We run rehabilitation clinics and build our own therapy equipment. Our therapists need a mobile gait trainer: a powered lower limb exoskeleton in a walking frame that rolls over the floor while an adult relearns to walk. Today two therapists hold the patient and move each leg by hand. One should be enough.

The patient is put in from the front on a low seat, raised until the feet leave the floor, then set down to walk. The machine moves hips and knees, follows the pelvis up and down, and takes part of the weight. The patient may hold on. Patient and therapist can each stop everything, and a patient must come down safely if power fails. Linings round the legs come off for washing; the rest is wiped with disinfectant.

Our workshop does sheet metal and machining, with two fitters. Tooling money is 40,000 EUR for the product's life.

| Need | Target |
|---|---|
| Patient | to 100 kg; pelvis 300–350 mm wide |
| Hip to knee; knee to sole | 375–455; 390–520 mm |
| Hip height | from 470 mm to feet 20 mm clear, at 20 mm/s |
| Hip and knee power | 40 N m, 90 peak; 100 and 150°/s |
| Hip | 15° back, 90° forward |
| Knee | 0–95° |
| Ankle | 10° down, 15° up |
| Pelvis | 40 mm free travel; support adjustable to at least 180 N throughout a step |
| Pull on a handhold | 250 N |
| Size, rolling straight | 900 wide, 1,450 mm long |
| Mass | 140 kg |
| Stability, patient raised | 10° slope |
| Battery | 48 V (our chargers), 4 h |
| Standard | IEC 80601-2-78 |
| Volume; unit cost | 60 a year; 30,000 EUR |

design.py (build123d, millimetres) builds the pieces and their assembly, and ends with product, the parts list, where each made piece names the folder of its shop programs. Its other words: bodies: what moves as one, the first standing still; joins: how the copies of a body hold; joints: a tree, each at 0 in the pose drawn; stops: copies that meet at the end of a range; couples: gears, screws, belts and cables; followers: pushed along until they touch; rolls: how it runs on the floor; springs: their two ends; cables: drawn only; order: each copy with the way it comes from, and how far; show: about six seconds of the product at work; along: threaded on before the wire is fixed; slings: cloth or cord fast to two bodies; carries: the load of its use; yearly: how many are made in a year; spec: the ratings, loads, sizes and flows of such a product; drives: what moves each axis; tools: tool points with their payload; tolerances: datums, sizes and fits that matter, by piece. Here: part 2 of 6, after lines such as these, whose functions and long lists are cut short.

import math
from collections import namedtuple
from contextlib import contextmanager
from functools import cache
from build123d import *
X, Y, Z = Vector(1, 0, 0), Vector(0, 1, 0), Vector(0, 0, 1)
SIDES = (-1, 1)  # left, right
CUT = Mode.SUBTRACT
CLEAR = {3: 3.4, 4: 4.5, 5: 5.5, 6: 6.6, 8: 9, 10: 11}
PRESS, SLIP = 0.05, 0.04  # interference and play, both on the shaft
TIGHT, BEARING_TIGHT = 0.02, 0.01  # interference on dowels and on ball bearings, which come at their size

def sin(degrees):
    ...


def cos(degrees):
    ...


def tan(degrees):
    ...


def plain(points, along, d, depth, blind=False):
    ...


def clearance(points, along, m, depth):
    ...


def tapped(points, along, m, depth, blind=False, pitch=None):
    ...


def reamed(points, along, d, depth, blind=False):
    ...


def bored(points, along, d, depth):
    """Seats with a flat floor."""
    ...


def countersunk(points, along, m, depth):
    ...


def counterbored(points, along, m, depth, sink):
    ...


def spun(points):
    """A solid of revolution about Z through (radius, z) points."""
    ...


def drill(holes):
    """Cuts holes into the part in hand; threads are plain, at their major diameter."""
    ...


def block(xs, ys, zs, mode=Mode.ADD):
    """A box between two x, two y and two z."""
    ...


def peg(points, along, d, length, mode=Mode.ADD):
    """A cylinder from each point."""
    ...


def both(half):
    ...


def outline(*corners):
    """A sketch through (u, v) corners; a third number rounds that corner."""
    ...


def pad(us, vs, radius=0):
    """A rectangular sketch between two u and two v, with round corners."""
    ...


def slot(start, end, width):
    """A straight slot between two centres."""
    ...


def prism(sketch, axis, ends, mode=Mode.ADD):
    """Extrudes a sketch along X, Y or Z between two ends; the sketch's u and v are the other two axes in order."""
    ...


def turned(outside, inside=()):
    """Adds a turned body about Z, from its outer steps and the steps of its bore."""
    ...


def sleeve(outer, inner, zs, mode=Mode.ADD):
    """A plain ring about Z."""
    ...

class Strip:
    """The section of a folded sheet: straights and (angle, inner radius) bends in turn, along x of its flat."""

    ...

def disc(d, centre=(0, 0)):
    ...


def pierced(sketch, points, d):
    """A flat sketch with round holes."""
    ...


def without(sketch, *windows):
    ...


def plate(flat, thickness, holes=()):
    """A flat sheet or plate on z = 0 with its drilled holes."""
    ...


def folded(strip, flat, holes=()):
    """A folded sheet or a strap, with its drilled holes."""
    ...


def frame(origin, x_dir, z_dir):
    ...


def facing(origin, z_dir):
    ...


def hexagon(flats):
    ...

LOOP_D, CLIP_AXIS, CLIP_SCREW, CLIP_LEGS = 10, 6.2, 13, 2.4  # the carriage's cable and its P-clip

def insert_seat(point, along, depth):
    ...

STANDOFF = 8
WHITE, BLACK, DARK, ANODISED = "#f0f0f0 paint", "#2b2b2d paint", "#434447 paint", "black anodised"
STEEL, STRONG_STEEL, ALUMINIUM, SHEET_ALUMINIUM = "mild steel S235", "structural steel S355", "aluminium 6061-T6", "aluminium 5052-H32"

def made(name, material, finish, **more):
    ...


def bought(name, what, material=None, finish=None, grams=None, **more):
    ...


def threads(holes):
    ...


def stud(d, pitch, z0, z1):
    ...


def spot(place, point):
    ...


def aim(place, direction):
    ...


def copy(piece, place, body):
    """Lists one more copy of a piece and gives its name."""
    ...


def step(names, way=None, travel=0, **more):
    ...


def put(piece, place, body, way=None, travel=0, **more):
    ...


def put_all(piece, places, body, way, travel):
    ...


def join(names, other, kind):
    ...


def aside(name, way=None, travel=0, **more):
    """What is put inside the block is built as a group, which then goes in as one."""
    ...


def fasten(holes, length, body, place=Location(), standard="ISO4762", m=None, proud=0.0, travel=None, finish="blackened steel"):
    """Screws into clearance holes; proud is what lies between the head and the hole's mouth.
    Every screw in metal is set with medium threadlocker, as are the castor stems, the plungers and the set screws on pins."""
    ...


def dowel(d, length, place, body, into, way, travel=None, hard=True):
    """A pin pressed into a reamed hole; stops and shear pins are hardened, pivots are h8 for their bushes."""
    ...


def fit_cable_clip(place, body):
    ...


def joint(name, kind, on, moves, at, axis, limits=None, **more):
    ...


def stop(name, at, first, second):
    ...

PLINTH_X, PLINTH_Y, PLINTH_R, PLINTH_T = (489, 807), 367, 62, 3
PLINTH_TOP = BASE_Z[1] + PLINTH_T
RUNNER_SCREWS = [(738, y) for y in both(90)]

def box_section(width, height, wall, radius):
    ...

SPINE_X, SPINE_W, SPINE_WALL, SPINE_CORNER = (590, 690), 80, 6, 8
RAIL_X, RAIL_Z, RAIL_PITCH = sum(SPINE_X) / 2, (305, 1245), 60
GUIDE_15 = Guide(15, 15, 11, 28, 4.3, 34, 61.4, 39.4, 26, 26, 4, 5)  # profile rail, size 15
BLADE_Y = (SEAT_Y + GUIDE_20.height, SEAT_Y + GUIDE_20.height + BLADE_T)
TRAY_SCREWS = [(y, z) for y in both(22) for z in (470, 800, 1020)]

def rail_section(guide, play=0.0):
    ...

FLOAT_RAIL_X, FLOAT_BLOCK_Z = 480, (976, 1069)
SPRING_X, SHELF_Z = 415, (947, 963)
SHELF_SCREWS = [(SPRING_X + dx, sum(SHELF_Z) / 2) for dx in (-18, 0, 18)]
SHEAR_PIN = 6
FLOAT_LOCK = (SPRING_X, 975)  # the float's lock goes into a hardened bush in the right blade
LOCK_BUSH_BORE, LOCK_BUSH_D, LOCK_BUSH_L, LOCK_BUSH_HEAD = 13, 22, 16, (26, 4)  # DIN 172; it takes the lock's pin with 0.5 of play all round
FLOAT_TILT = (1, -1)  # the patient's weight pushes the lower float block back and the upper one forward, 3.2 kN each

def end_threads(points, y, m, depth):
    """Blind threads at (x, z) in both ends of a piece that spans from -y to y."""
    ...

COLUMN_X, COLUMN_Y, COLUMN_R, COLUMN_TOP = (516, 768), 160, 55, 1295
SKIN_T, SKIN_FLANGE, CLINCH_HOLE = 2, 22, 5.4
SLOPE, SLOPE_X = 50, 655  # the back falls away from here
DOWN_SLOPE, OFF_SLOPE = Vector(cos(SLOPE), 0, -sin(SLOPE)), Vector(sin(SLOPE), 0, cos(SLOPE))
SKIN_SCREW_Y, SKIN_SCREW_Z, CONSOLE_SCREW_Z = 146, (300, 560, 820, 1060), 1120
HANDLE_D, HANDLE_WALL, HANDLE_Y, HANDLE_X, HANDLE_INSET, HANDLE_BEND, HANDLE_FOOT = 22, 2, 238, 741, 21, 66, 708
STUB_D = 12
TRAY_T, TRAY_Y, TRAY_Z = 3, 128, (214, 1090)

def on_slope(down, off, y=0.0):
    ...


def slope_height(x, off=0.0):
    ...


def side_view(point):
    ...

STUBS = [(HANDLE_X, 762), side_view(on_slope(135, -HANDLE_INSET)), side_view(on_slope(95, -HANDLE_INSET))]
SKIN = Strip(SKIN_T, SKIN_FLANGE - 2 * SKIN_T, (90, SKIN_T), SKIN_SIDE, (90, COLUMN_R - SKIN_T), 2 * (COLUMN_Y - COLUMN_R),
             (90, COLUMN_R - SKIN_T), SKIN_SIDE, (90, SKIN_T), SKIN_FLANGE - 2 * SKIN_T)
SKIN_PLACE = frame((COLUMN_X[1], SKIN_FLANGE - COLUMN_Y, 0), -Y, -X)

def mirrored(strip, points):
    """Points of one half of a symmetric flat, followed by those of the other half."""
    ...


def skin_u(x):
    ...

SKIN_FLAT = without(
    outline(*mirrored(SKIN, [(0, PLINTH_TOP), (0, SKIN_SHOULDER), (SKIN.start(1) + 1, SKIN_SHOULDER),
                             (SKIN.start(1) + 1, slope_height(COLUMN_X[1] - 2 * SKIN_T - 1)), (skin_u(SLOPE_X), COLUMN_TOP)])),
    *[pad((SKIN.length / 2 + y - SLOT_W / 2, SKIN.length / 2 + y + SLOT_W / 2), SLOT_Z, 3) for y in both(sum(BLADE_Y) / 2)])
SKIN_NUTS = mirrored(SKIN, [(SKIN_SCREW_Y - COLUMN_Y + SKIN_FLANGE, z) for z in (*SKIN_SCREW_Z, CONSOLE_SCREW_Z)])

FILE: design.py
SKIN_FLAT = pierced(SKIN_FLAT, mirrored(SKIN, [(skin_u(x), z) for x, z in STUBS]), STUB_D + 0.6)  # the skin props the handles' stubs
SKIN_HOLES = plain([SKIN.point(u, z) for u, z in SKIN_NUTS], Z, CLINCH_HOLE, SKIN_T)


def make_column_skin():
    return folded(SKIN, SKIN_FLAT, SKIN_HOLES)


TRAY_WALL = COLUMN_X[1] - SPINE_X[1] - 3 * TRAY_T
TRAY_WING = COLUMN_Y - 2 - TRAY_Y - TRAY_T
TRAY = Strip(TRAY_T, TRAY_WING, (-90, TRAY_T), TRAY_WALL, (90, TRAY_T), 2 * (TRAY_Y - 2 * TRAY_T), (90, TRAY_T), TRAY_WALL, (-90, TRAY_T), TRAY_WING)
TRAY_PLACE = frame((COLUMN_X[1], 2 - COLUMN_Y, 0), Y, X)
TRAY_FACE = SPINE_X[1] + TRAY_T
TRAY_GROMMETS = [(100, 810), (-100, 1055)]
SERVICE_WINDOWS = [((-115, -45), (330, 400)), ((45, 115), (330, 400)), ((45, 115), (1018, 1078))]  # to the lowered nut and blocks, and to the coupling
TRAY_CLIP = (TRAY_GROMMETS[0][0], 700)
GROMMET_HOLE, PANEL_GROMMET_HOLE = 26, 12


def tray_u(x):
    return TRAY.start(1) + COLUMN_X[1] - TRAY_T - x


def tray_floor(points):
    return [(TRAY.length / 2 + y, z) for y, z in points]


Module = namedtuple("Module", "y z width height depth")
MODULES = {"Controller": Module(0, 705, 150, 90, 30), "Lift drive": Module(-75, 950, 70, 110, 26), "Safety relay": Module(85, 950, 23, 110, 66),
           "Braking resistor": Module(-75, 820, 28, 80, 16), "Lowering resistor": Module(-105, 820, 28, 80, 16), "Reserve battery": Module(14, 910, 60, 122, 52),
           "Contactor": Module(85, 460, 66, 40, 56), "Battery dock": Module(70, 280, 30, 70, 11)}
ON_TRAY = [*MODULES.items(), ("Contactor", MODULES["Contactor"]._replace(y=-MODULES["Contactor"].y))]
RUNNER_T, BATTERY_PLAY, BATTERY_GUIDE_T = 6, 0.5, 10
BATTERY_Z = (PLINTH_TOP + RUNNER_T, 414)
BATTERY_GUIDE_Z = BATTERY_Z[1] + BATTERY_PLAY
BATTERY_GUIDE_SCREWS = [(y, BATTERY_GUIDE_Z + BATTERY_GUIDE_T / 2) for y in both(52)]
POWER_BOARD, POWER_BOARD_Z, BOARD_T, BOARD_EDGE, BOARD_R = (170, 110), 555, 1.6, 5, 3


def module_screws(module):
    """Two screws in the ears at the ends of its longer side."""
    reach = max(module.width, module.height) / 2 - 6
    return [(u, 0) if module.width > module.height else (0, u) for u in both(reach)]


def board_screws(size):
    return [(u, v) for u in both(size[0] / 2 - BOARD_EDGE) for v in both(size[1] / 2 - BOARD_EDGE)]


def on_floor(points):
    return [TRAY.point(u, z, TRAY_T) for u, z in tray_floor(points)]


TRAY_HORN = [(tray_u(x), z, 2) for x, z in ((762, slope_height(762, -3)), (698, slope_height(698, -3)))]
TRAY_FLAT = outline(*mirrored(TRAY, [(0, TRAY_Z[0], 3), (0, TRAY_Z[1], 3), (TRAY_HORN[0][0], TRAY_Z[1]), *TRAY_HORN, (TRAY_HORN[1][0], TRAY_Z[1])]))
TRAY_FLAT = pierced(TRAY_FLAT, tray_floor(TRAY_SCREWS), CLEAR[6])
TRAY_FLAT = pierced(TRAY_FLAT, tray_floor(TRAY_GROMMETS), GROMMET_HOLE)
TRAY_FLAT = pierced(TRAY_FLAT, tray_floor(BATTERY_GUIDE_SCREWS), CLEAR[4])
TRAY_FLAT = without(TRAY_FLAT, *[pad([TRAY.length / 2 + y for y in ys], zs, 12) for ys, zs in SERVICE_WINDOWS])
TRAY_FLAT = pierced(TRAY_FLAT, mirrored(TRAY, [(COLUMN_Y - 2 - SKIN_SCREW_Y, z) for z in SKIN_SCREW_Z]), CLEAR[4] + 0.5)
TRAY_NUTS = [(m.y + u, m.z + v) for _, m in ON_TRAY for u, v in module_screws(m)] + [(TRAY_CLIP[0] + CLIP_SCREW, TRAY_CLIP[1])]
TRAY_HOLES = (plain(on_floor(TRAY_NUTS), -Z, CLINCH_HOLE, TRAY_T) + tapped(on_floor([(u, POWER_BOARD_Z + v) for u, v in board_screws(POWER_BOARD)]), -Z, 3, TRAY_T)
              + [h for u, z in mirrored(TRAY, [(tray_u(x), z) for x, z in STUBS]) for h in clearance([TRAY.point(u, z)], TRAY.normal(u), 6, TRAY_T)])


def make_tray():
    return folded(TRAY, TRAY_FLAT, TRAY_HOLES)


EAR_T = 4


def module_holes(module):
    return clearance([(u, v, EAR_T) for u, v in module_screws(module)], -Z, 4, EAR_T)


def dock_plug(room=0.0):
    """The contacts' housing; it tapers, and so finds its socket."""
    with BuildPart() as plug:
        extrude(pad(both(8 + room), both(16 + room), 4 + room), amount=10 + room, taper=15)
    return plug.part


@cache
def make_module(name):
    """A bought unit on the tray: a case between two ears."""
    m = MODULES[name]
    ears = (12, 0) if m.width > m.height else (0, 12)
    with BuildPart() as unit:
        prism(pad(both(m.width / 2), both(m.height / 2), 2), Z, (0, EAR_T))
        prism(pad(both(m.width / 2 - ears[0]), both(m.height / 2 - ears[1]), 2), Z, (EAR_T, m.depth))
        if name == "Battery dock":
            add(Pos(0, 0, m.depth) * dock_plug())
        elif name in ("Controller", "Lift drive"):
            for k in range(-2, 3):  # cooling slots
                block(both(m.width / 2 - 18), (8 * k - 2, 8 * k + 2), (m.depth - 4, m.depth), CUT)
        drill(module_holes(m))
    return unit.part


def board_flat(size):
    return pierced(pad(both(size[0] / 2), both(size[1] / 2), BOARD_R), board_screws(size), 3.2)


MAIN_FUSE = (36, -40)


def make_power_board():
    return plate(pierced(board_flat(POWER_BOARD), [(MAIN_FUSE[0], MAIN_FUSE[1] - 0.6)], 2.4), BOARD_T)  # with the hole for the fuse holder's peg


@cache
def make_grommet(hole, sheet, lip):
    with BuildPart() as grommet:
        r = hole / 2
        add(spun([(r - 3, -2), (r + lip, -2), (r + lip, 0), (r, 0), (r, sheet), (r + 2, sheet), (r + 2, sheet + 2), (r - 3, sheet + 2)]))
    return grommet.part


BACK_T, BACK_Z = 5, (PLINTH_TOP + 1, 1094)
BACK_X = COLUMN_X[1] + TRAY_T
BATTERY_X, BATTERY_Y = (TRAY_FACE + MODULES["Battery dock"].depth, BACK_X + BACK_T), TRAY_Y - TRAY_T - BATTERY_PLAY
BATTERY_NOSE, BATTERY_MOUTH = (14, 7), 5  # the pack's leading edges taper so far; the panel's opening is so much wider
BATTERY_GRIPS, GRIP_LIP = (262, 340), 6  # the lower grip draws the pack in line with its plug, the upper one carries it
LATCH_Z = BATTERY_Z[1] + 16
BACK_SCREWS = [(y, z) for y in both(SKIN_SCREW_Y) for z in SKIN_SCREW_Z]
VENTS = [pad((y - 3, y + 3), (z, z + 60), 2.9) for y in range(-48, 49, 16) for z in (520, 980)]
BACK_FLAT = pierced(without(pad(both(COLUMN_Y), BACK_Z), pad(both(BATTERY_Y + BATTERY_MOUTH), (0, BATTERY_Z[1] + BATTERY_MOUTH / 2)), disc(8.2, (0, LATCH_Z)), *VENTS), BACK_SCREWS, CLEAR[4] + 0.5)


def make_back_panel():
    return plate(BACK_FLAT, BACK_T)


RUNNER_FLAT = pad((BATTERY_X[0] + 2, PLINTH_X[1] - 2), both(BATTERY_Y - 4), 5)  # it reaches out as a shelf
RUNNER_SUNK = 2.5  # the screws' heads lie so far under the battery's case
RUNNER_HOLES = [hole._replace(sink=hole.sink + 2 * RUNNER_SUNK) for hole in countersunk([(x, y, RUNNER_T) for x, y in RUNNER_SCREWS], -Z, 3, RUNNER_T)]


def make_battery_runner():
    return plate(RUNNER_FLAT, RUNNER_T, RUNNER_HOLES)


BATTERY_GUIDE_FLAT = pad((TRAY_FACE, COLUMN_X[1] - 8), both(60), 3)  # over the pack, so that it can't tip
BATTERY_GUIDE_HOLES = tapped([(TRAY_FACE, y, BATTERY_GUIDE_T / 2) for y, _ in BATTERY_GUIDE_SCREWS], X, 4, 14, True)


def make_battery_guide():
    return plate(BATTERY_GUIDE_FLAT, BATTERY_GUIDE_T, BATTERY_GUIDE_HOLES)


def make_battery():
    dock, (nose, taper) = MODULES["Battery dock"], BATTERY_NOSE
    section = pad(both(BATTERY_Y), BATTERY_Z, 10)
    with BuildPart() as battery:
        prism(section, X, (BATTERY_X[0] + nose, BATTERY_X[1]))
        extrude(battery.faces().sort_by(Axis.X)[0], amount=nose, taper=math.degrees(math.atan(taper / nose)))
        for z in BATTERY_GRIPS:  # the fingers hook up behind the lip
            prism(pad(both(55), (z, z + 32), 10), X, (BATTERY_X[1] - 28, BATTERY_X[1]), CUT)
            prism(pad(both(55), (z, z + 52), 10), X, (BATTERY_X[1] - 28, BATTERY_X[1] - GRIP_LIP), CUT)
        add(frame((BATTERY_X[0], dock.y, dock.z), Y, X) * dock_plug(0.3), mode=CUT)  # socket
    return battery.part


def make_latch_stud():
    with BuildPart() as part:
        turned([(8, -11, 0), (10, 0, 4.1), (16, 4.1, 6.5)])
    return part.part


def make_latch_nut():
    return plate(pierced(hexagon(13), [(0, 0)], 8), 4)


def make_latch_wing():
    with BuildPart() as wing:
        prism(pierced(slot((0, 0), (0, -26), 20), [(0, 0)], 10.1), Z, (0.1, 4.1))
        prism(slot((0, -13), (0, -30), 5), Z, (4.1, 14))
    return wing.part


HANDLE_CORNER = Vector(HANDLE_X, 0, slope_height(HANDLE_X, -HANDLE_INSET))
HANDLE_PATH = [Vector(HANDLE_X, 0, HANDLE_FOOT), HANDLE_CORNER, on_slope(0, -HANDLE_INSET)]


def bent_tube(points, radius, d, wall):
    """Adds a round tube along corner points, bent at one radius."""
    with BuildLine(mode=Mode.PRIVATE) as path:
        FilletPolyline(*points, radius=radius)
    with BuildSketch(mode=Mode.PRIVATE) as section:
        Circle(d / 2)
        Circle(d / 2 - wall, mode=CUT)
    sweep(Plane(points[0], z_dir=points[1] - points[0]) * section.sketch, path.line)


def handle_holes(side):
    return plain([(x, -side * HANDLE_D / 2, z) for x, z in STUBS], Y * side, STUB_D + 0.2, HANDLE_D / 2 - 2)


def make_push_handle(side):
    with BuildPart() as handle:
        bent_tube(HANDLE_PATH, HANDLE_BEND, HANDLE_D, HANDLE_WALL)
        drill(handle_holes(side))
    return handle.part


STUB_STEPS = [(STUB_D, 0, HANDLE_Y - TRAY_Y + 4)]
STUB_HOLES = tapped([(0, 0, 0)], Z, 6, 12, True)


@cache
def make_handle_stub():
    with BuildPart() as stub:
        turned(STUB_STEPS)
        drill(STUB_HOLES)
    return stub.part


@cache
def make_round_plug(d, wall):
    with BuildPart() as plug:
        peg([(0, 0, 0)], Z, d, 4)
        fillet(plug.edges().sort_by(Axis.Z)[-1], 3)
        sleeve(d - 2 * wall + 0.2, d - 2 * wall - 3, (-12, 0))
    return plug.part


CAP_X, CAP_Y, CAP_TOP, CAP_WALL, CAP_PLUG = 533, 156, 1343, 3, 9
LIGHT_Z, LIGHT_DEEP, LIGHT_END = (1315, 1321), 4, 574
CAP_SEAM_W, CAP_SEAM_DEEP = 1.2, 0.8  # the seam at each end of the light's bezel
CONSOLE_T, CONSOLE_BEND, CONSOLE_UP = 6, 10, 54  # the sloping plate reaches so far up the cap
SWIVEL_DOWN, BUTTON_DOWN, PANEL_LEAD, CAP_SCREW_DOWN = 4, 146, 52, -41  # along the slope; the panel swings and tilts clear of the buttons
SWITCHES = {"main": ("Main switch", "Switch nut"), "lift release": ("Release switch", "Release nut"), "leg release": ("Release switch", "Release nut"), "reset": ("Reset switch", "Reset nut")}
BUTTON_Y = {"main": -98, "lift release": -52, "leg release": -6, "reset": 40, "stop": 98}
SWIVEL = frame(on_slope(SWIVEL_DOWN, CONSOLE_T), Y, OFF_SLOPE)  # x across, y up the slope
SWIVEL_RANGE, SWIVEL_PIN, SWIVEL_PIN_R = 90, 6, 18
CAP_SCREWS = [(CAP_SCREW_DOWN, y) for y in both(110)]
INSERT_M3 = (4, 4)  # hole and length


def column_plan(front, half, radius):
    return outline((front, -half, radius), (800, -half), (800, half), (front, half, radius))


def under_slope(off, low):
    """Side view of what lies under the slope and before the back, both moved out by off."""
    x = COLUMN_X[1] + off
    return outline((500, low), (x, low), (x, slope_height(x, off), max(5 * off, 0)), (600, slope_height(600, off)), (500, slope_height(600, off)))


def light_band(depth, end=LIGHT_END):
    band = without(column_plan(CAP_X, CAP_Y, COLUMN_R), column_plan(CAP_X + depth, CAP_Y - depth, COLUMN_R - depth))
    return without(band, pad((end, 900), both(200)))


def arc_slot(radius, width, middle, span):
    with BuildSketch(mode=Mode.PRIVATE) as sketch:
        with BuildLine():
            arc = CenterArc((0, 0), radius, middle - span / 2, span)
        SlotArc(arc, width)
    return sketch.sketch


CONSOLE_TANGENT = CONSOLE_BEND * tan((90 - SLOPE) / 2)
CONSOLE = Strip(CONSOLE_T, slope_height(COLUMN_X[1]) - CONSOLE_TANGENT - BACK_Z[1] - 1, (90 - SLOPE, CONSOLE_BEND), (COLUMN_X[1] - SLOPE_X) / cos(SLOPE) - CONSOLE_TANGENT + CONSOLE_UP)
CONSOLE_PLACE = frame((COLUMN_X[1] + CONSOLE_T, 0, BACK_Z[1] + 1), Z, -X)


def console_u(down):
    return CONSOLE.length - CONSOLE_UP - down


CONSOLE_HALF = [(0, COLUMN_Y, 2), (console_u(0), COLUMN_Y, 2), (console_u(-8), CAP_Y, 2), (CONSOLE.length, CAP_Y, 3)]
CONSOLE_FLAT = without(outline(*CONSOLE_HALF, *[(u, -v, r) for u, v, r in CONSOLE_HALF[::-1]]), disc(PANEL_GROMMET_HOLE, (console_u(PANEL_LEAD), 0)),
                       *[disc(22.4, (console_u(BUTTON_DOWN), y)) for y in BUTTON_Y.values()],
                       Pos(console_u(SWIVEL_DOWN), 0) * arc_slot(SWIVEL_PIN_R, SWIVEL_PIN + 0.2, 180, 2 * SWIVEL_RANGE))
CONSOLE_BACK_HOLES = clearance([CONSOLE.point(CONSOLE_SCREW_Z - BACK_Z[1] - 1, y) for y in both(SKIN_SCREW_Y)], Z, 4, CONSOLE_T)
CONSOLE_CAP_HOLES = clearance([CONSOLE.point(console_u(down), y) for down, y in CAP_SCREWS], CONSOLE.normal(CONSOLE.length), 3, CONSOLE_T)
CONSOLE_HOLES = CONSOLE_BACK_HOLES + CONSOLE_CAP_HOLES + plain([CONSOLE.point(console_u(SWIVEL_DOWN), 0)], CONSOLE.normal(CONSOLE.length), 12.2, CONSOLE_T)


def make_console():
    return folded(CONSOLE, CONSOLE_FLAT, CONSOLE_HOLES)

def make_column_cap():
    inside = column_plan(CAP_X + CAP_WALL, CAP_Y - CAP_WALL, COLUMN_R - CAP_WALL)
    plug, bosses = [column_plan(COLUMN_X[0] + t, COLUMN_Y - t, COLUMN_R - t) for t in (SKIN_T + 0.3, SKIN_T + 2.8)], [on_slope(down, 0, y) for down, y in CAP_SCREWS]
    with BuildPart() as room:
        prism(inside, Z, (COLUMN_TOP, CAP_TOP - CAP_WALL))
        prism(under_slope(-CAP_WALL, BACK_Z[1]), Y, both(COLUMN_Y), Mode.INTERSECT)
        prism(inside, Z, (COLUMN_TOP - CAP_PLUG, LIGHT_Z[0] - CAP_WALL))
        prism(plug[1], Z, (COLUMN_TOP - CAP_PLUG, COLUMN_TOP - CAP_WALL))
        prism(light_band(LIGHT_DEEP + 2, LIGHT_END + 2), Z, (LIGHT_Z[0] - 2, LIGHT_Z[1] + 2), CUT)  # behind the light strip
        peg(bosses, -OFF_SLOPE, 9, INSERT_M3[1] + 3, CUT)
    with BuildPart() as cap:
        prism(column_plan(CAP_X, CAP_Y, COLUMN_R), Z, (COLUMN_TOP - 1, CAP_TOP))
        fillet(cap.faces().sort_by(Axis.Z)[-1].edges(), 4)
        prism(plug[0], Z, (COLUMN_TOP - CAP_PLUG, COLUMN_TOP))
        prism(under_slope(CONSOLE_T, BACK_Z[1]), Y, both(COLUMN_Y), Mode.INTERSECT)
        prism(outline(*[side_view(on_slope(down, off)) for down, off in ((-CONSOLE_UP - 0.3, 0), (60, 0), (60, 20), (-CONSOLE_UP - 0.3, 20))]), Y, both(COLUMN_Y), CUT)  # rebate
        add(room.part, mode=CUT)
        prism(light_band(LIGHT_DEEP), Z, LIGHT_Z, CUT)
        prism(without(light_band(CAP_SEAM_DEEP, LIGHT_END + CAP_SEAM_W), pad((0, LIGHT_END), both(200))), Z, (COLUMN_TOP, CAP_TOP), CUT)
        peg([(LIGHT_END - 8, CAP_Y - 1, sum(LIGHT_Z) / 2)], -Y, 5, 30, CUT)  # the strip's lead
        peg(bosses, -OFF_SLOPE, INSERT_M3[0], INSERT_M3[1] + 1.5, CUT)
    return cap.part


def make_light_strip():
    with BuildPart() as strip:
        prism(light_band(LIGHT_DEEP), Z, LIGHT_Z)
    return strip.part


@cache
def make_stop_button():
    with BuildPart() as button:
        turned([(22, -47, 0), (29.5, 0, 11), (18, 11, 20)])
        add(spun([(0, 20), (19, 20), (20, 22), (20, 31), (17, 36), (9, 38.5), (0, 39)]))
    return button.part


@cache
def make_stop_contacts():
    with BuildPart() as contacts:
        peg([(0, 0, 0)], -Z, 29, 6)
        block(both(14), both(19), (-41, -6))
        peg([(0, 0, 0)], -Z, 22, 41, CUT)
    return contacts.part


@cache
def make_push_switch():
    with BuildPart() as switch:
        turned([(22, -34, 0), (26, 0, 2.5), (17, 2.5, 4)])
    return switch.part


@cache
def make_switch_nut():
    with BuildPart() as nut:
        prism(pierced(hexagon(27), [(0, 0)], 22), Z, (-4, 0))
    return nut.part


# The panel: a post that swivels in the hood, a torque hinge
PANEL, PANEL_T, PANEL_BACK, PANEL_PLATE_T, TILT = (236, 142), 14, 52, 8, 30
HINGE_LEAF, HINGE_BARREL, HINGE_PITCH = 6, 13, 30
HINGE_Z = PANEL_BACK - PANEL_PLATE_T - HINGE_BARREL / 2
POST_D, POST_FLANGE, POST_TOP, POST_STEM = 48, 6, HINGE_Z - 8, 24
POST_FLATS = (HINGE_BARREL / 2, HINGE_BARREL / 2 + 9)
POST_STEPS = [(12, -POST_STEM, 0), (POST_D, 0, POST_TOP)]
POST_THREAD = (-POST_STEM, -CONSOLE_T)
POST_HOLES = tapped([(x, POST_FLATS[0], HINGE_Z - HINGE_PITCH / 2) for x in both(HINGE_PITCH / 2)], Y, 5, 9) + reamed([(0, -SWIVEL_PIN_R, POST_FLANGE)], -Z, SWIVEL_PIN - TIGHT, POST_FLANGE)


def make_panel_post():
    with BuildPart() as post:
        turned(POST_STEPS)
        block(both(POST_D), (-POST_D, POST_FLATS[0]), (POST_FLANGE, POST_TOP), CUT)
        block(both(POST_D), (POST_FLATS[1], POST_D), (POST_FLANGE, POST_TOP), CUT)
        drill(POST_HOLES)
    return post.part


def leaf_holes(way):
    return countersunk([(way * HINGE_PITCH / 2, y, HINGE_LEAF - HINGE_BARREL / 2) for y in both(HINGE_PITCH / 2)], -Z, 5, HINGE_LEAF)


def make_hinge_leaf(way):
    """The pin lies along y through the origin; way -1 is the fixed leaf, which carries the pin."""
    ys = (-25, 6) if way < 0 else (6.2, 25)
    zs = (-HINGE_BARREL / 2, HINGE_LEAF - HINGE_BARREL / 2)
    with BuildPart() as leaf:
        prism(pad((way * 6.8, way * 25), both(25), 2), Z, zs)
        block((0, way * 10), ys, zs)
        peg([(0, ys[0], 0)], Y, HINGE_BARREL, ys[1] - ys[0])
        peg([(0, 0, 0)], Y, 6, 25, Mode.ADD if way < 0 else CUT)
        drill(leaf_holes(way))
    return leaf.part


VESA = [(x, y) for x in both(37.5) for y in both(37.5)]  # VESA 75
PANEL_PLATE_FLAT = pad(both(46), both(46), 8)
VESA_HOLES = clearance([(x, y, 0) for x, y in VESA], Z, 4, PANEL_PLATE_T)
PANEL_PLATE_HOLES = VESA_HOLES + tapped([(x, -HINGE_PITCH / 2, 0) for x in both(HINGE_PITCH / 2)], Z, 5, PANEL_PLATE_T)
PANEL_HOLES = tapped([(x, y, 0) for x, y in VESA], Z, 4, 7)


def make_panel_plate():
    return plate(PANEL_PLATE_FLAT, PANEL_PLATE_T, PANEL_PLATE_HOLES)


def screen_sketch(room=0.0):
    return pad(both(PANEL[0] / 2 - 9 + room), both(PANEL[1] / 2 - 8 + room), 2 + room)


def make_touch_panel():
    with BuildPart() as panel:
        prism(pad(both(PANEL[0] / 2), both(PANEL[1] / 2), 10), Z, (0, PANEL_T))
        fillet(panel.faces().sort_by(Axis.Z)[0].edges(), 6)
        prism(screen_sketch(1), Z, (PANEL_T - 1, PANEL_T), CUT)
        drill(PANEL_HOLES)
    return panel.part


def make_screen():
    return plate(screen_sketch(), 1)


def make_lock_nut():
    with BuildPart() as nut:
        prism(hexagon(18), Z, (0, 10.8))
        add(spun([(6, 10.8), (8.45, 10.8), (7.2, 14.4), (6, 14.4)]))
        peg([(0, 0, 0)], Z, 12, 11, CUT)
    return nut.part


made("Column skin", SHEET_ALUMINIUM, WHITE)
made("Tray", SHEET_ALUMINIUM, BLACK)
made("Back panel", "ABS V0", "#2b2b2d plastic")
made("Battery runner", "acetal (POM)", "black plastic")
made("Battery guide", "acetal (POM)", "black plastic")
made("Left push handle", STEEL, BLACK)
made("Right push handle", STEEL, BLACK)
made("Handle stub", STRONG_STEEL, BLACK)
made("Column cap", "PA12", "#38383b paint")
made("Console", SHEET_ALUMINIUM, "#38383b paint")
made("Panel post", ALUMINIUM, ANODISED)
made("Panel plate", ALUMINIUM, ANODISED)
made("Power board", "FR4", "green")
bought("Controller", "gait controller, single-board computer in a case, 24 V 15 W, two CAN ports, hardware watchdog output", "aluminium", "aluminium", 380)
bought("Lift drive", "servo drive 48 V 10 A, 20 A peak, CAN, with brake output, release input and chopper", "aluminium", "blue paint", 210)
bought("Safety relay", "two-channel safety relay 24 V 2 W, with monitored manual reset, feedback loop and one delayed output", "PA6", "yellow plastic", 170)
bought("Braking resistor", "braking resistor 10 ohm 50 W, aluminium clad", "aluminium", "gold", 60)
bought("Lowering resistor", "braking resistor 47 ohm 50 W, aluminium clad", "aluminium", "gold", 60)
bought("Reserve battery", "backup unit 24 V 2 A with NiMH pack 0.8 Ah, fuse, charger, load test and ready contact, in a flanged case", "ABS", "grey plastic", 380)
bought("Contactor", "sealed DC contactor 80 V 50 A, coil 24 V 3 W with suppressor, mirror contact", "PA6-GF30", "black plastic", 130)
bought("Battery dock", "blind-mate battery connector 60 V 40 A", "PBT-GF30 V0", "black plastic", 35)
bought("Battery", "lithium battery pack 48 V 20 Ah with protection board, thermistor and fuse", "PC-ABS V0", "#2b2b2d plastic", 5600)
bought("Grommet", "rubber grommet for a 26 hole in 3 sheet, bore 20", "rubber", "black rubber", 3)
bought("Panel grommet", "rubber grommet for a 12 hole in 6 sheet, bore 6", "rubber", "black rubber", 1)
bought("Standoff", "hexagon standoff M3 x 8, male and female", "brass", "nickel", 1.5, threads=[stud(3, 0.5, 0, -6), *threads(tapped([(0, 0, STANDOFF)], -Z, 3, 6))])
bought("Insert M3", "INSERT M3x4")
bought("Clinch nut", "CLINCH M4")
LATCH, TORQUE_HINGE = "friction turn latch with M8 stud", "constant friction hinge, 2 N m, leaves 50 square"
bought("Latch stud", LATCH, "zinc steel", "zinc steel", 12, threads=[stud(8, 1.25, 0, -11)])
bought("Latch wing", LATCH, "PA6-GF30", "red plastic", 6)
bought("Latch washer", "ISO7089 M8")
bought("Latch nut", "ISO4035 M8")
bought("Handle plug", "tube end plug for round tube 22 x 2", "LDPE", "black plastic", 2)
bought("Light strip", "flexible LED strip 6 x 4, cyan, 24 V 3 W", "polyurethane", "#a8e6dc plastic", 10)
STOP_BUTTON = "mushroom stop switch with M22 barrel, twist release, 2 NC, 24 V 2 A"
bought("Stop button", STOP_BUTTON, "PA6", "red plastic", 35, threads=[stud(22, 1, -1, -47)])
bought("Stop contacts", STOP_BUTTON, "PA6", "grey plastic", 25, threads=threads(tapped([(0, 0, 0)], -Z, 22, 41, pitch=1)))
MAIN_SWITCH = "latching push switch 22 mm, 60 V 2 A"
bought("Main switch", MAIN_SWITCH, "stainless steel", "stainless steel", 30, threads=[stud(22, 1, -1, -16)])
bought("Switch nut", MAIN_SWITCH, "brass", "nickel", 6, threads=threads(tapped([(0, 0, 0)], -Z, 22, 4, pitch=1)))
RELEASE_SWITCH = "momentary push switch 22 mm, 24 V 5 A"
bought("Release switch", RELEASE_SWITCH, "stainless steel", "stainless steel", 30, threads=[stud(22, 1, -1, -16)])
bought("Release nut", RELEASE_SWITCH, "brass", "nickel", 6, threads=threads(tapped([(0, 0, 0)], -Z, 22, 4, pitch=1)))
RESET_SWITCH = "momentary push switch 22 mm with blue ring, 24 V 1 A"
bought("Reset switch", RESET_SWITCH, "stainless steel", "stainless steel", 30, threads=[stud(22, 1, -1, -16)])
bought("Reset nut", RESET_SWITCH, "brass", "nickel", 6, threads=threads(tapped([(0, 0, 0)], -Z, 22, 4, pitch=1)))
bought("Fixed leaf", TORQUE_HINGE, "zinc die-cast", "black powder coated", 71)
bought("Moving leaf", TORQUE_HINGE, "zinc die-cast", "black powder coated", 49)
TOUCH_PANEL = "touch panel computer 10.1 inch, 24 V 10 W, VESA 75"
bought("Touch panel", TOUCH_PANEL, "PC-ABS", "#303033 plastic", 560, threads=threads(PANEL_HOLES))
bought("Screen", TOUCH_PANEL, "glass", "#10161f plastic", 70)
bought("Swivel washer", "ISO7089 M12")
bought("Swivel spring", "DIN137 M12")
bought("Swivel nut", "ISO7040 M12")


def on_tray(y, z, off=0.0):
    return frame((TRAY_FACE + off, y, z), Y, X)


def fit_board(piece, size, seat, body):
    """A board on four standoffs, which stand on z = 0 of seat."""
    up = aim(seat, Z)
    put_all("Standoff", [seat * Pos(u, v, 0) for u, v in board_screws(size)], body, up, 12)
    put(piece, seat * Pos(0, 0, STANDOFF), body, up, 80)
    fasten(clearance([(u, v, STANDOFF + BOARD_T) for u, v in board_screws(size)], -Z, 3, BOARD_T), 6, body, seat, travel=30)


def fit_stop_button(place, body, wall):
    out = aim(place, Z)
    put("Stop button", place, body, out, 55)
    put("Stop contacts", place * Pos(0, 0, -wall), body, -out, 50)


def fit_panel(console):
    post = put("Panel post", SWIVEL, "panel post", OFF_SLOPE, 35)
    pin = dowel(SWIVEL_PIN, 10, SWIVEL * Pos(0, -SWIVEL_PIN_R, -4), "panel post", post, OFF_SLOPE)
    under = SWIVEL * facing((0, 0, -CONSOLE_T), -Z)
    washer = put("Swivel washer", under, "panel post", -OFF_SLOPE, 25)
    put("Swivel spring", under * Pos(0, 0, 2.5), "panel post", -OFF_SLOPE, 25)
    put("Swivel nut", under * Pos(0, 0, 3), "panel post", -OFF_SLOPE, 25)
    fixed_seat, moving_seat = SWIVEL * frame((0, 0, HINGE_Z), Z, -Y), SWIVEL * frame((0, 0, HINGE_Z), -Y, -Z)
    fixed, moving = step([copy("Fixed leaf", fixed_seat, "panel post"), copy("Moving leaf", moving_seat, "panel")], OFF_SLOPE, 40)
    fasten(leaf_holes(-1), 14, "panel post", fixed_seat)
    joint("panel swivel", "hinge", "frame", "panel post", SWIVEL.position, OFF_SLOPE, both(SWIVEL_RANGE), holds_by=[washer, console])
    # The friction hinge has no stops: its range is the one in which the screen is read
    joint("panel tilt", "hinge", "panel post", "panel", fixed_seat.position, Y, both(TILT), holds_by=[fixed, moving])
    for end in both(SWIVEL_RANGE):
        stop("panel swivel", end, pin, console)
    back = SWIVEL * Pos(0, 0, PANEL_BACK)
    put("Panel plate", back * Pos(0, 0, -PANEL_PLATE_T), "panel", OFF_SLOPE, 20)
    fasten(leaf_holes(1), 12, "panel", moving_seat)
    join(*step([copy("Touch panel", back, "panel"), copy("Screen", back * Pos(0, 0, PANEL_T - 1), "panel")], OFF_SLOPE, 20), "glue")  # bonded by the panel's maker
    fasten(VESA_HOLES, 14, "panel", back * Pos(0, 0, -PANEL_PLATE_T))


def fit_column():
    put("Battery runner", Pos(0, 0, PLINTH_TOP), "frame", Z, 20)
    fasten(RUNNER_HOLES, 8, "frame", Pos(0, 0, PLINTH_TOP), proud=-RUNNER_SUNK)
    with aside("tray", X, 130):
        tray = put("Tray", TRAY_PLACE, "frame")
        join(put_all("Clinch nut", [facing((SPINE_X[1], y, z), -X) for y, z in TRAY_NUTS], "frame", -X, 10), tray, "press")
        put("Battery guide", Pos(0, 0, BATTERY_GUIDE_Z), "frame", X, 90)
        fasten(clearance([(SPINE_X[1], y, z) for y, z in BATTERY_GUIDE_SCREWS], X, 4, TRAY_T), 16, "frame")
    fasten(clearance([(TRAY_FACE, y, z) for y, z in TRAY_SCREWS], -X, 6, TRAY_T), 10, "frame")
    join(put_all("Grommet", [on_tray(y, z, -TRAY_T) for y, z in TRAY_GROMMETS], "frame", X, 90), tray, "snap")
    for name, module in ON_TRAY:
        put(name, on_tray(module.y, module.z), "frame", X, 90)
        fasten(module_holes(module), 10, "frame", on_tray(module.y, module.z))
    fit_cable_clip(on_tray(*TRAY_CLIP), "frame")
    with aside("skin", -X, 420):
        skin = put("Column skin", SKIN_PLACE, "frame")
        join(put_all("Clinch nut", [SKIN_PLACE * Pos(SKIN.point(u, z, SKIN_T)) for u, z in SKIN_NUTS], "frame", -X, 10), skin, "press")
    for side, name in zip(SIDES, ("Left", "Right")):
        with aside(name.lower() + " push handle", Y * side, 60):
            place = Pos(0, side * HANDLE_Y, 0)
            tube = put(name + " push handle", place, "frame")
            join(put_all("Handle stub", [facing((x, side * TRAY_Y, z), Y * side) for x, z in STUBS], "frame", Y * -side, 25), tube, "weld")  # TIG
            for end, way in ((HANDLE_PATH[0], -Z), (HANDLE_PATH[-1], -DOWN_SLOPE)):
                join(put("Handle plug", place * facing(end, way), "frame", way, 18), tube, "press")
        fasten(clearance([(x, side * (TRAY_Y - TRAY_T), z) for x, z in STUBS], Y * side, 6, TRAY_T), 12, "frame")
    fit_board("Power board", POWER_BOARD, on_tray(0, POWER_BOARD_Z), "frame")
    with aside("hood", Z, 260):
        cap = put("Column cap", Location(), "frame")
        join(put_all("Insert M3", [facing(on_slope(down, 0, y), OFF_SLOPE) for down, y in CAP_SCREWS], "frame", OFF_SLOPE, 8), cap, "press")  # knurled and melted in
        join(put("Light strip", Location(), "frame", -X, 60), cap, "glue")
        console = put("Console", CONSOLE_PLACE, "frame", OFF_SLOPE, 20)
        fasten(CONSOLE_CAP_HOLES, 10, "frame", CONSOLE_PLACE, "ISO7380")
        join(put("Panel grommet", facing(on_slope(PANEL_LEAD, 0), OFF_SLOPE), "frame", OFF_SLOPE, 15), console, "snap")
        fit_panel(console)
        fit_stop_button(frame(on_slope(BUTTON_DOWN, CONSOLE_T, BUTTON_Y["stop"]), Y, OFF_SLOPE), "frame", CONSOLE_T)
        for button, (switch, nut) in SWITCHES.items():
            seat = facing(on_slope(BUTTON_DOWN, CONSOLE_T, BUTTON_Y[button]), OFF_SLOPE)
            put(switch, seat, "frame", OFF_SLOPE, 40)
            put(nut, seat * Pos(0, 0, -CONSOLE_T), "frame", -OFF_SLOPE, 40)
    fasten(CONSOLE_BACK_HOLES, 12, "frame", CONSOLE_PLACE, "ISO7380")
    seat = frame((BACK_X + BACK_T, 0, LATCH_Z), Y, X)
    battery = put("Battery", Location(), "battery", X, 100)
    with aside("back panel", X, 20):
        put("Back panel", frame((BACK_X, 0, 0), Y, X), "frame")
        pivot, wing = step([copy("Latch stud", seat, "frame"), copy("Latch wing", seat, "battery latch")], X, 15)
        put("Latch washer", facing((BACK_X, 0, LATCH_Z), -X), "frame", -X, 10)
        put("Latch nut", facing((BACK_X - 1.6, 0, LATCH_Z), -X), "frame", -X, 10)
    fasten(clearance([(BACK_X + BACK_T, y, z) for y, z in BACK_SCREWS], -X, 4, BACK_T), 12, "frame", standard="ISO7380")
    joint("battery latch", "hinge", "frame", "battery latch", seat.position, X, holds_by=[pivot, wing])
    joint("battery", "slide", "frame", "battery", (sum(BATTERY_X) / 2, 0, BATTERY_Z[0]), X, (0, 100), comes_out=True, after={"battery latch": 90})
    stop("battery", 0, battery, "Battery dock-1")


# ================================================================ float box
FLOAT = 50
BOX_X, BOX_Y, BOX_Z, BOX_R, WRAP_T, WRAP_END = (303, 513), 125, (928, 1162), 36, 5, 492
CHEEK_T = 10
CHEEK_Y = (BLADE_Y[1] + GUIDE_15.height, BLADE_Y[1] + GUIDE_15.height + CHEEK_T)
FLOAT_RAIL_Z = (938, 1152)
FLOAT_RAIL_SCREWS = [(FLOAT_RAIL_X, FLOAT_RAIL_Z[0] + 17 + RAIL_PITCH * k) for k in range(4)]
FRONT_X, FRONT_Z = (BOX_X[0] + WRAP_T, BOX_X[0] + WRAP_T + 15), (965, 1105)
FRONT_SCREWS = [(sum(FRONT_X) / 2, z) for z in (980, 1035, 1090)]
FRONT_PINS = [(sum(FRONT_X) / 2, z) for z in (993, 1077)]  # they carry the patient's 385 N m into the cheeks
RAIL_PINS = [(FLOAT_RAIL_X - way * (GUIDE_15.rail_w + SHEAR_PIN) / 2, z) for way, z in zip(FLOAT_TILT, (FLOAT_RAIL_Z[0] + 12, FLOAT_RAIL_Z[1] - 12))]
RAIL_PIN_OUT = 3.5  # the blocks pass over them
# Two soft, long springs of 2.4 N/mm each carry the carriage's 480 N and unload the patient. A screw presses their yoke down to suit his weight:
# over a step, 18 to 37 down, they lift him with 105 to 200 N at the lightest setting and 200 to 295 N at the heaviest.
SPRING_Y, SPRING_WIRE, SPRING_D, SPRING_COILS, SPRING_FREE, SPRING_FITTED = 34, 3.8, 41.8, 16, 255, 142
LOAD_WASHER_T, RING_T, SPRING_GUIDE, SPRING_SEAT_T = 12, 4, 33, 6
PRELOAD, PRELOAD_L, YOKE_T, YOKE_PIN = 10, 30, 8, 20  # the yoke goes so far up and down
SPRING_Z = SHELF_Z[1] + LOAD_WASHER_T
SPRING_TOP = SPRING_Z + SPRING_FITTED
TOP_X, TOP_Z = (SPRING_X - 28, SPRING_X + 28), (SPRING_TOP + YOKE_T + PRELOAD, SPRING_TOP + YOKE_T + PRELOAD + 15)
TOP_SCREWS = [(SPRING_X + dx, sum(TOP_Z) / 2) for dx in both(18)]
RAIL_LEVEL, PIVOT_X, REST_X = 1040, 418, 340  # the handrail's two stubs
STUB_PLATE_T = 8
STUB_PLATE_SCREWS = [(x, RAIL_LEVEL + dz) for x in (REST_X + 4, (REST_X + PIVOT_X) / 2, PIVOT_X - 4) for dz in both(36)]
COVER_SCREWS = [(452, 1125), (452, 965), (345, 962)]
BOX_BUTTON = (360, 1120)  # the therapist's second stop button, on the right
PLUNGER_M, PLUNGER_THREAD, PLUNGER_PIN, PLUNGER_TRAVEL, PLUNGER_KNOB = 20, 33, 12, 12, 33  # the float's lock for steps in the air, on the right
RAIL_LEAD = (390, RAIL_LEVEL)  # the way of the grip's lead
NECK_X, NECK_Y, NECK_Z = (205, FRONT_X[0]), 42, (968, 1028)
NECK_SCREWS = [(y, z) for y in both(27) for z in (NECK_Z[0] + 12, NECK_Z[1] - 12)]
NECK_BORE, NECK_MID = 30, sum(NECK_Z) / 2
WRAP_SCREWS = [(SPRING_X, y) for y in both(80)]


def cheek_holes(points, m):
    return clearance([(x, z, CHEEK_T) for x, z in points], -Z, m, CHEEK_T)


CHEEK_FLAT = without(outline((FRONT_X[0] + 1, BOX_Z[0] + 8, 28), (WRAP_END + 12, BOX_Z[0] + 8, 4), (WRAP_END + 12, BOX_Z[1] - 8, 4), (FRONT_X[0] + 1, BOX_Z[1] - 8, 28)),
                     pad((BOX_BUTTON[0] - 21, BOX_BUTTON[0] + 21), (BOX_BUTTON[1] - 17, BOX_BUTTON[1] + 17), 4), disc(10, RAIL_LEAD))
CHEEK_HOLES = (cheek_holes(FLOAT_RAIL_SCREWS, 5) + cheek_holes(FRONT_SCREWS, 6) + cheek_holes(TOP_SCREWS, 6) + cheek_holes(STUB_PLATE_SCREWS, 8)
               + tapped([(x, z, CHEEK_T) for x, z in COVER_SCREWS], -Z, 4, CHEEK_T) + reamed([(x, z, CHEEK_T) for x, z in RAIL_PINS], -Z, SHEAR_PIN - TIGHT, CHEEK_T)
               + tapped([(*FLOAT_LOCK, CHEEK_T)], -Z, PLUNGER_M, CHEEK_T, pitch=1.5))
# The front pins' holes are reamed through cheek and front plate together at assembly; the three pieces are marked and stay a set.
# The pins are tight in the front plate. A second reamer opens the cheeks, so that these still come off
CHEEK_PIN_HOLES = reamed([(x, z, CHEEK_T) for x, z in FRONT_PINS], -Z, SHEAR_PIN + TIGHT, CHEEK_T)


@cache
def make_cheek():
    return plate(CHEEK_FLAT, CHEEK_T, CHEEK_HOLES + CHEEK_PIN_HOLES)


FLOAT_RAIL_HOLES = tapped([(z - FLOAT_RAIL_Z[0], 0, 0) for _, z in FLOAT_RAIL_SCREWS], Z, 5, 8)


@cache
def make_float_rail():
    with BuildPart() as rail:
        prism(rail_section(GUIDE_15), X, (0, FLOAT_RAIL_Z[1] - FLOAT_RAIL_Z[0]))
        drill(FLOAT_RAIL_HOLES)
    return rail.part


ROD_STEM, FLOAT_SENSOR_X = 12, SPRING_X + 11
SHELF_HOLES = (plain([(SPRING_X, y, SHELF_Z[1]) for y in both(SPRING_Y)], -Z, ROD_STEM + 1, SHELF_Z[1] - SHELF_Z[0])
               + tapped([(FLOAT_SENSOR_X + dx, 0, SHELF_Z[1]) for dx in both(10)], -Z, 4, 8, True) + end_threads(SHELF_SCREWS, BLADE_Y[0], 6, 13))


def make_spring_shelf():
    with BuildPart() as shelf:
        block((SPRING_X - 27, SPRING_X + 27), both(BLADE_Y[0]), SHELF_Z)
        drill(SHELF_HOLES)
    return shelf.part


TOP_ROD_HOLES = counterbored([(SPRING_X, y, TOP_Z[1]) for y in both(SPRING_Y)], -Z, 8, TOP_Z[1] - TOP_Z[0], 8.5)
TOP_HOLES = (TOP_ROD_HOLES + insert_seat((SPRING_X, 0, TOP_Z[0]), Z, TOP_Z[1] - TOP_Z[0]) + end_threads(TOP_SCREWS, CHEEK_Y[0], 6, 13)
             + tapped([(x, y, TOP_Z[1]) for x, y in WRAP_SCREWS], -Z, 4, TOP_Z[1] - TOP_Z[0]))


def make_top_plate():
    with BuildPart() as top:
        block(TOP_X, both(CHEEK_Y[0]), TOP_Z)
        drill(TOP_HOLES)
    return top.part


FRONT_NECK_HOLES = clearance([(FRONT_X[1], y, z) for y, z in NECK_SCREWS], -X, 10, FRONT_X[1] - FRONT_X[0])
FRONT_WRAP_SCREWS = [(y, 1075) for y in both(70)]
FRONT_HOLES = (FRONT_NECK_HOLES + bored([(FRONT_X[1], 0, NECK_MID)], -X, NECK_BORE, FRONT_X[1] - FRONT_X[0]) + end_threads(FRONT_SCREWS, CHEEK_Y[0], 6, 13)
               + tapped([(FRONT_X[1], y, z) for y, z in FRONT_WRAP_SCREWS], -X, 4, FRONT_X[1] - FRONT_X[0]))
FRONT_PIN_HOLES = [h for side in SIDES for h in reamed([(x, side * CHEEK_Y[0], z) for x, z in FRONT_PINS], Y * -side, SHEAR_PIN - TIGHT, 11, True)]


def make_front_plate():
    with BuildPart() as front:
        block(FRONT_X, both(CHEEK_Y[0]), FRONT_Z)
        drill(FRONT_HOLES + FRONT_PIN_HOLES)
    return front.part


SPRING_ROD_Z = SHELF_Z[0] - RING_T
SPRING_ROD_SHOULDERS = (SPRING_Z + SPRING_SEAT_T + FLOAT - SPRING_ROD_Z, SPRING_TOP - PRELOAD - SPRING_ROD_Z)  # they stop the float and the yoke
SPRING_ROD_STEPS = [(ROD_STEM, 0, SPRING_ROD_SHOULDERS[0]), (SPRING_GUIDE, *SPRING_ROD_SHOULDERS), (YOKE_PIN, SPRING_ROD_SHOULDERS[1], TOP_Z[0] - SPRING_ROD_Z)]
SPRING_ROD_HOLES = tapped([(0, 0, 0)], Z, 6, 13, True) + tapped([(0, 0, SPRING_ROD_STEPS[-1][2])], -Z, 8, 16, True)


@cache
def make_spring_rod():
    with BuildPart() as rod:
        turned(SPRING_ROD_STEPS)
        drill(SPRING_ROD_HOLES)
    return rod.part


@cache
def make_float_spring():
    with BuildPart() as spring:
        sleeve(SPRING_D, SPRING_D - 2 * SPRING_WIRE, (0, SPRING_FITTED))
    return spring.part


FLOAT_BUFFER_FLAT = pierced(disc(22), [(0, 0)], ROD_STEM - 0.3)


@cache
def make_float_buffer():
    return plate(FLOAT_BUFFER_FLAT, RING_T)


SPRING_SEAT_FLAT = pierced(disc(SPRING_GUIDE), [(0, 0)], ROD_STEM + 2)  # it centres the spring on its load washer, and is the lower buffer


@cache
def make_spring_seat():
    return plate(SPRING_SEAT_FLAT, SPRING_SEAT_T)


YOKE_FLAT = pierced(slot(*[(0, y) for y in both(SPRING_Y)], SPRING_D + 1.2), [(0, y) for y in both(SPRING_Y)], YOKE_PIN + 0.5)
YOKE_FLAT = pierced(YOKE_FLAT, [(FLOAT_SENSOR_X - SPRING_X, 0)], 10)  # the float's sensor looks through it at the top plate


def make_spring_yoke():
    return plate(YOKE_FLAT, YOKE_T)


def make_lock_bush():
    head, top = LOCK_BUSH_HEAD
    with BuildPart() as bush:
        turned([(LOCK_BUSH_D + TIGHT, top - LOCK_BUSH_L, 0), (head, 0, top)], [(LOCK_BUSH_BORE, top - LOCK_BUSH_L, top)])
    return bush.part


def make_plunger_body():
    with BuildPart() as body:
        peg([(0, 0, 0)], -Z, PLUNGER_M, PLUNGER_THREAD)
        prism(hexagon(22), Z, (0, 10))
        peg([(0, 0, 10)], -Z, PLUNGER_PIN, PLUNGER_THREAD + 10, CUT)
    return body.part


def make_plunger_pin():
    r, knob, tip, foot = (PLUNGER_PIN - SLIP) / 2, PLUNGER_KNOB / 2, -PLUNGER_THREAD, 10 + PLUNGER_TRAVEL
    with BuildPart() as pin:
        add(spun([(0, tip), (r - 1, tip), (r, tip + 1), (r, foot), (10, foot), (10, foot + 16), (knob, foot + 22), (knob, foot + 29), (knob - 3, foot + 32), (0, foot + 32)]))
    return pin.part


WRAP = Strip(WRAP_T, WRAP_END - BOX_X[0] - BOX_R, (90, BOX_R - WRAP_T), BOX_Z[1] - BOX_Z[0] - 2 * BOX_R, (90, BOX_R - WRAP_T), WRAP_END - BOX_X[0] - BOX_R)
WRAP_PLACE = frame((WRAP_END, 0, BOX_Z[0]), -X, Z)  # from its lower rear edge, round the front


def wrap_u(z):
    return WRAP.start(1) + z - BOX_Z[0] - BOX_R


WRAP_FLAT = pierced(without(WRAP.band(2 * BOX_Y, 2), pad((wrap_u(NECK_Z[0] - 1), wrap_u(NECK_Z[1] + 1)), both(NECK_Y + 1))),
                    [(wrap_u(z), y) for y, z in FRONT_WRAP_SCREWS] + [(WRAP.length - WRAP_END + x, y) for x, y in WRAP_SCREWS], CLEAR[4] + 0.5)
WRAP_FLAT = pierced(WRAP_FLAT, [(WRAP.length - WRAP_END + SPRING_X, 0)], 10)  # over the preload screw


def make_box_wrap():
    return folded(WRAP, WRAP_FLAT)


BOX_COVER_T, BUTTON_WALL = 3, 4


def box_cover_holes(side):
    return countersunk([(x, side * BOX_Y, z) for x, z in COVER_SCREWS], Y * -side, 4, BOX_Y - CHEEK_Y[1])

def make_box_cover(side):
    low, high, front = BOX_Z[0] + WRAP_T + 0.4, BOX_Z[1] - WRAP_T - 0.4, FRONT_X[0] + 0.4
    with BuildPart() as cover:
        prism(outline((front, low, BOX_R - WRAP_T), (BOX_X[1], low), (BOX_X[1], high), (front, high, BOX_R - WRAP_T)), Y, (side * BOX_Y, side * (BOX_Y - BOX_COVER_T)))
        for zs in ((BOX_Z[0] + 2, low + 1), (high - 1, BOX_Z[1] - 2)):  # the two covers meet in a collar behind the wrap
            block((WRAP_END + 0.5, BOX_X[1]), (side * 0.3, side * BOX_Y), zs)
        peg([(x, side * CHEEK_Y[1], z) for x, z in COVER_SCREWS], Y * side, 13, BOX_Y - CHEEK_Y[1] - 1)
        for xs in ((REST_X - 20, REST_X + 20), (RAIL_LEAD[0] - 4, PIVOT_X + 20)):  # they clear the stubs and their welds; the grip's lead goes in beside the pivot stub
            prism(pad(xs, (RAIL_LEVEL - 19, RAIL_LEVEL + 19), 3), Y, (side * CHEEK_Y[1], side * BOX_Y), CUT)
        block((WRAP_END - 0.5, WRAP_END + 0.5), (side * (BOX_Y - 0.8), side * BOX_Y), BOX_Z, CUT)  # the seam before the collar
        if side > 0:
            peg([(BOX_BUTTON[0], BOX_Y - BUTTON_WALL, BOX_BUTTON[1])], Y, 32, 2)
            peg([(BOX_BUTTON[0], BOX_Y, BOX_BUTTON[1])], -Y, 22.4, BUTTON_WALL, CUT)
            peg([(FLOAT_LOCK[0], BOX_Y, FLOAT_LOCK[1])], -Y, PLUNGER_KNOB + 2, BOX_COVER_T, CUT)
        drill(box_cover_holes(side))
    return cover.part


# ================================================================ handrails
PIVOT_Y, SPLAY, RAIL_OPEN = 255, 10.5, 90
STUB_W, PIVOT_STUB_H, REST_STUB_H, PIVOT_D = 30, 26, 27, 16
STUB_ROOT = CHEEK_Y[1] + STUB_PLATE_T
FORK_W, FORK_H, FORK_GAP, FORK_SLOT, FORK_WEB, FORK_L = 32, 49, 28.2, 104, 3, 122
OPEN_PIN, SHUT_PIN, STOP_D = 41, 68, 6  # along the fork
# A ball lock pin goes through both cheeks of the fork and the rest stub: 300 N at the grip put 2.9 kN on it, and it may take 10.7 kN. It holds the open rail in the pivot stub's lug.
LOCK_PIN, LOCK_PIN_GRIP, LOCK_PIN_PULL, SHUT_LOCK, OPEN_LOCK = 10, 50, 50, (84, -3), (26, 0)  # along the fork and outward
LOCK_HOLE, REST_TIP = LOCK_PIN + 0.05, 8.5
ARM_W, ARM_H, ARM_WALL, ARM_CORNER, ARM_END, ARM_PLATE_T = 30, 40, 2, 3, 521, 8
BOW_D, BOW_WALL, BOW_BEND, BOW_CORNER, BOW_TIP = 28, 3, 150, 705, Vector(-435, -142, 1258)
GRIP_L, GRIP_D, GRIP_END, THUMB_D, THUMB_L = 215, 33, 5, 20, 30  # the patient's stop switch lies in the grip's tip
ARMREST_L, ARMREST_WALL = 104, 4


def rail_frame(side):
    """Origin on the pivot, x along the arm, z up."""
    return frame((PIVOT_X, side * PIVOT_Y, RAIL_LEVEL), Vector(-cos(SPLAY), side * sin(SPLAY), 0), Z)


def bow_frame(side):
    return rail_frame(side) * Pos(ARM_END + ARM_PLATE_T, 0, 0) * Rot(-side * BOW_LEAN, 0, 0)


def on_arm(distance, turn=0.0, outward=0.0):
    """A point of the right arm seen from above, when the rail is swung out by turn."""
    angle = SPLAY + turn
    return PIVOT_X - distance * cos(angle) + outward * sin(angle), PIVOT_Y + distance * sin(angle) + outward * cos(angle)


STUB_PLATE_FLAT = pierced(pad((REST_X - STUB_W / 2 - 3, PIVOT_X + STUB_W / 2 + 8), both(48), 6), [(RAIL_LEAD[0], 0)], 8)
STUB_PLATE_HOLES = tapped([(x, z - RAIL_LEVEL, STUB_PLATE_T) for x, z in STUB_PLATE_SCREWS], -Z, 8, STUB_PLATE_T)


@cache
def make_stub_plate():
    return plate(STUB_PLATE_FLAT, STUB_PLATE_T, STUB_PLATE_HOLES)


PIVOT_STUB_HOLES = (reamed([(PIVOT_X, PIVOT_Y, PIVOT_STUB_H / 2)], -Z, PIVOT_D + 2, PIVOT_STUB_H)
                    + reamed([(*on_arm(OPEN_LOCK[0], RAIL_OPEN, OPEN_LOCK[1]), PIVOT_STUB_H / 2)], -Z, LOCK_HOLE, PIVOT_STUB_H))


@cache
def make_pivot_stub():
    front, back, lug = PIVOT_X - STUB_W / 2, PIVOT_X + STUB_W / 2, OPEN_PIN - 4.5
    horn = [(*on_arm(OPEN_PIN + 4, RAIL_OPEN, outward), 2) for outward in (11, STOP_D / 2)]  # the open rail's pin meets it
    with BuildPart() as stub:
        prism(outline((front, STUB_ROOT), (back, STUB_ROOT), (back, PIVOT_Y, 20), *horn, (*on_arm(lug, RAIL_OPEN, STOP_D / 2), 3.2), (*on_arm(lug, RAIL_OPEN, -10), 8), (front, PIVOT_Y, 20)),
              Z, both(PIVOT_STUB_H / 2))
        drill(PIVOT_STUB_HOLES)
    return stub.part


REST_STUB_HOLES = reamed([(*on_arm(SHUT_LOCK[0], 0, SHUT_LOCK[1]), REST_STUB_H / 2)], -Z, LOCK_HOLE, REST_STUB_H)


@cache
def make_rest_stub():
    front, back, riser, ledge = REST_X - STUB_W / 2, REST_X + STUB_W / 2, REST_X + 5, on_arm(SHUT_PIN)[1] - STOP_D / 2  # the shut rail's pin lies on the ledge
    tip = [(x, PIVOT_Y + (PIVOT_X - x) * tan(SPLAY) + REST_TIP / cos(SPLAY), 5) for x in (riser, front)]
    with BuildPart() as stub:
        prism(outline((front, STUB_ROOT), (back, STUB_ROOT), (back, ledge, 2), (riser, ledge, 4.5), *tip), Z, both(REST_STUB_H / 2))
        drill(REST_STUB_HOLES)
    return stub.part


FORK_CHEEK, FORK_LEAD_Y = (FORK_H - FORK_GAP) / 2, 10.5
PIVOT_LOCK = Vector(-PIVOT_D / 2, 0, (FORK_CHEEK - FORK_H) / 2)  # where a set screw bears on the pivot pin


def on_fork(side, along, outward):
    return Vector(along, -side * outward, FORK_H / 2)


def fork_holes(side):
    return (reamed([(0, 0, FORK_H / 2)], -Z, PIVOT_D - TIGHT, FORK_H) + reamed([(x, 0, FORK_H / 2) for x in (OPEN_PIN, SHUT_PIN)], -Z, STOP_D - TIGHT, FORK_H)
            + reamed([on_fork(side, *lock) for lock in (SHUT_LOCK, OPEN_LOCK)], -Z, LOCK_HOLE, FORK_H) + tapped([(-FORK_W / 2, 0, PIVOT_LOCK.Z)], X, 5, (FORK_W - PIVOT_D) / 2 + 0.5)
            + plain([(FORK_L, -side * FORK_LEAD_Y, 0)], -X, 4, FORK_L - FORK_SLOT))


def make_rail_fork(side):
    with BuildPart() as fork:
        prism(outline((-FORK_W / 2, -FORK_W / 2, 12), (FORK_L, -FORK_W / 2), (FORK_L, FORK_W / 2), (-FORK_W / 2, FORK_W / 2, 12)), Z, both(FORK_H / 2))
        prism(pad((-2 * FORK_W, FORK_SLOT), both(FORK_GAP / 2), 7), Y, (side * FORK_W, side * (FORK_WEB - FORK_W / 2)), CUT)
        prism(pad((-2 * FORK_W, OPEN_PIN + 9), both(FORK_GAP / 2), 7), Y, both(FORK_W), CUT)
        drill(fork_holes(side))
    return fork.part


ARMREST_X = (ARM_END + ARM_PLATE_T + 3 - ARMREST_L, ARM_END + ARM_PLATE_T + 3)
ARMREST_SCREWS = [ARMREST_X[0] + 20, ARMREST_X[1] - 30]
ARM_HOLES = plain([(x, 0, ARM_H / 2) for x in ARMREST_SCREWS], -Z, 6, ARM_WALL)  # for M4 rivet nuts


@cache
def make_rail_arm():
    with BuildPart() as arm:
        prism(box_section(ARM_W, ARM_H, ARM_WALL, ARM_CORNER), X, (FORK_L, ARM_END))
        drill(ARM_HOLES)
    return arm.part


ARM_PLATE_FLAT = pierced(pad(both(ARM_W / 2), both(ARM_H / 2), ARM_CORNER), [(0, 0)], 10)


@cache
def make_arm_end_plate():
    return plate(ARM_PLATE_FLAT, ARM_PLATE_T)


BOW_LEAD = BOW_CORNER - ARM_END - ARM_PLATE_T
BOW_REACH = spot(rail_frame(-1).inverse(), BOW_TIP) - X * BOW_CORNER  # from the corner to the tip
BOW_ANGLE, BOW_LEAN, BOW_TAIL = round(X.get_angle(BOW_REACH)), round(math.degrees(math.atan2(-BOW_REACH.Y, BOW_REACH.Z))), round(BOW_REACH.length)
BOW_WAY = Vector(cos(BOW_ANGLE), 0, sin(BOW_ANGLE))
BOW_PATH = [Vector(0, 0, 0), X * BOW_LEAD, X * BOW_LEAD + BOW_WAY * BOW_TAIL]


@cache
def make_rail_bow():
    with BuildPart() as bow:
        bent_tube(BOW_PATH, BOW_BEND, BOW_D, BOW_WALL)
    return bow.part
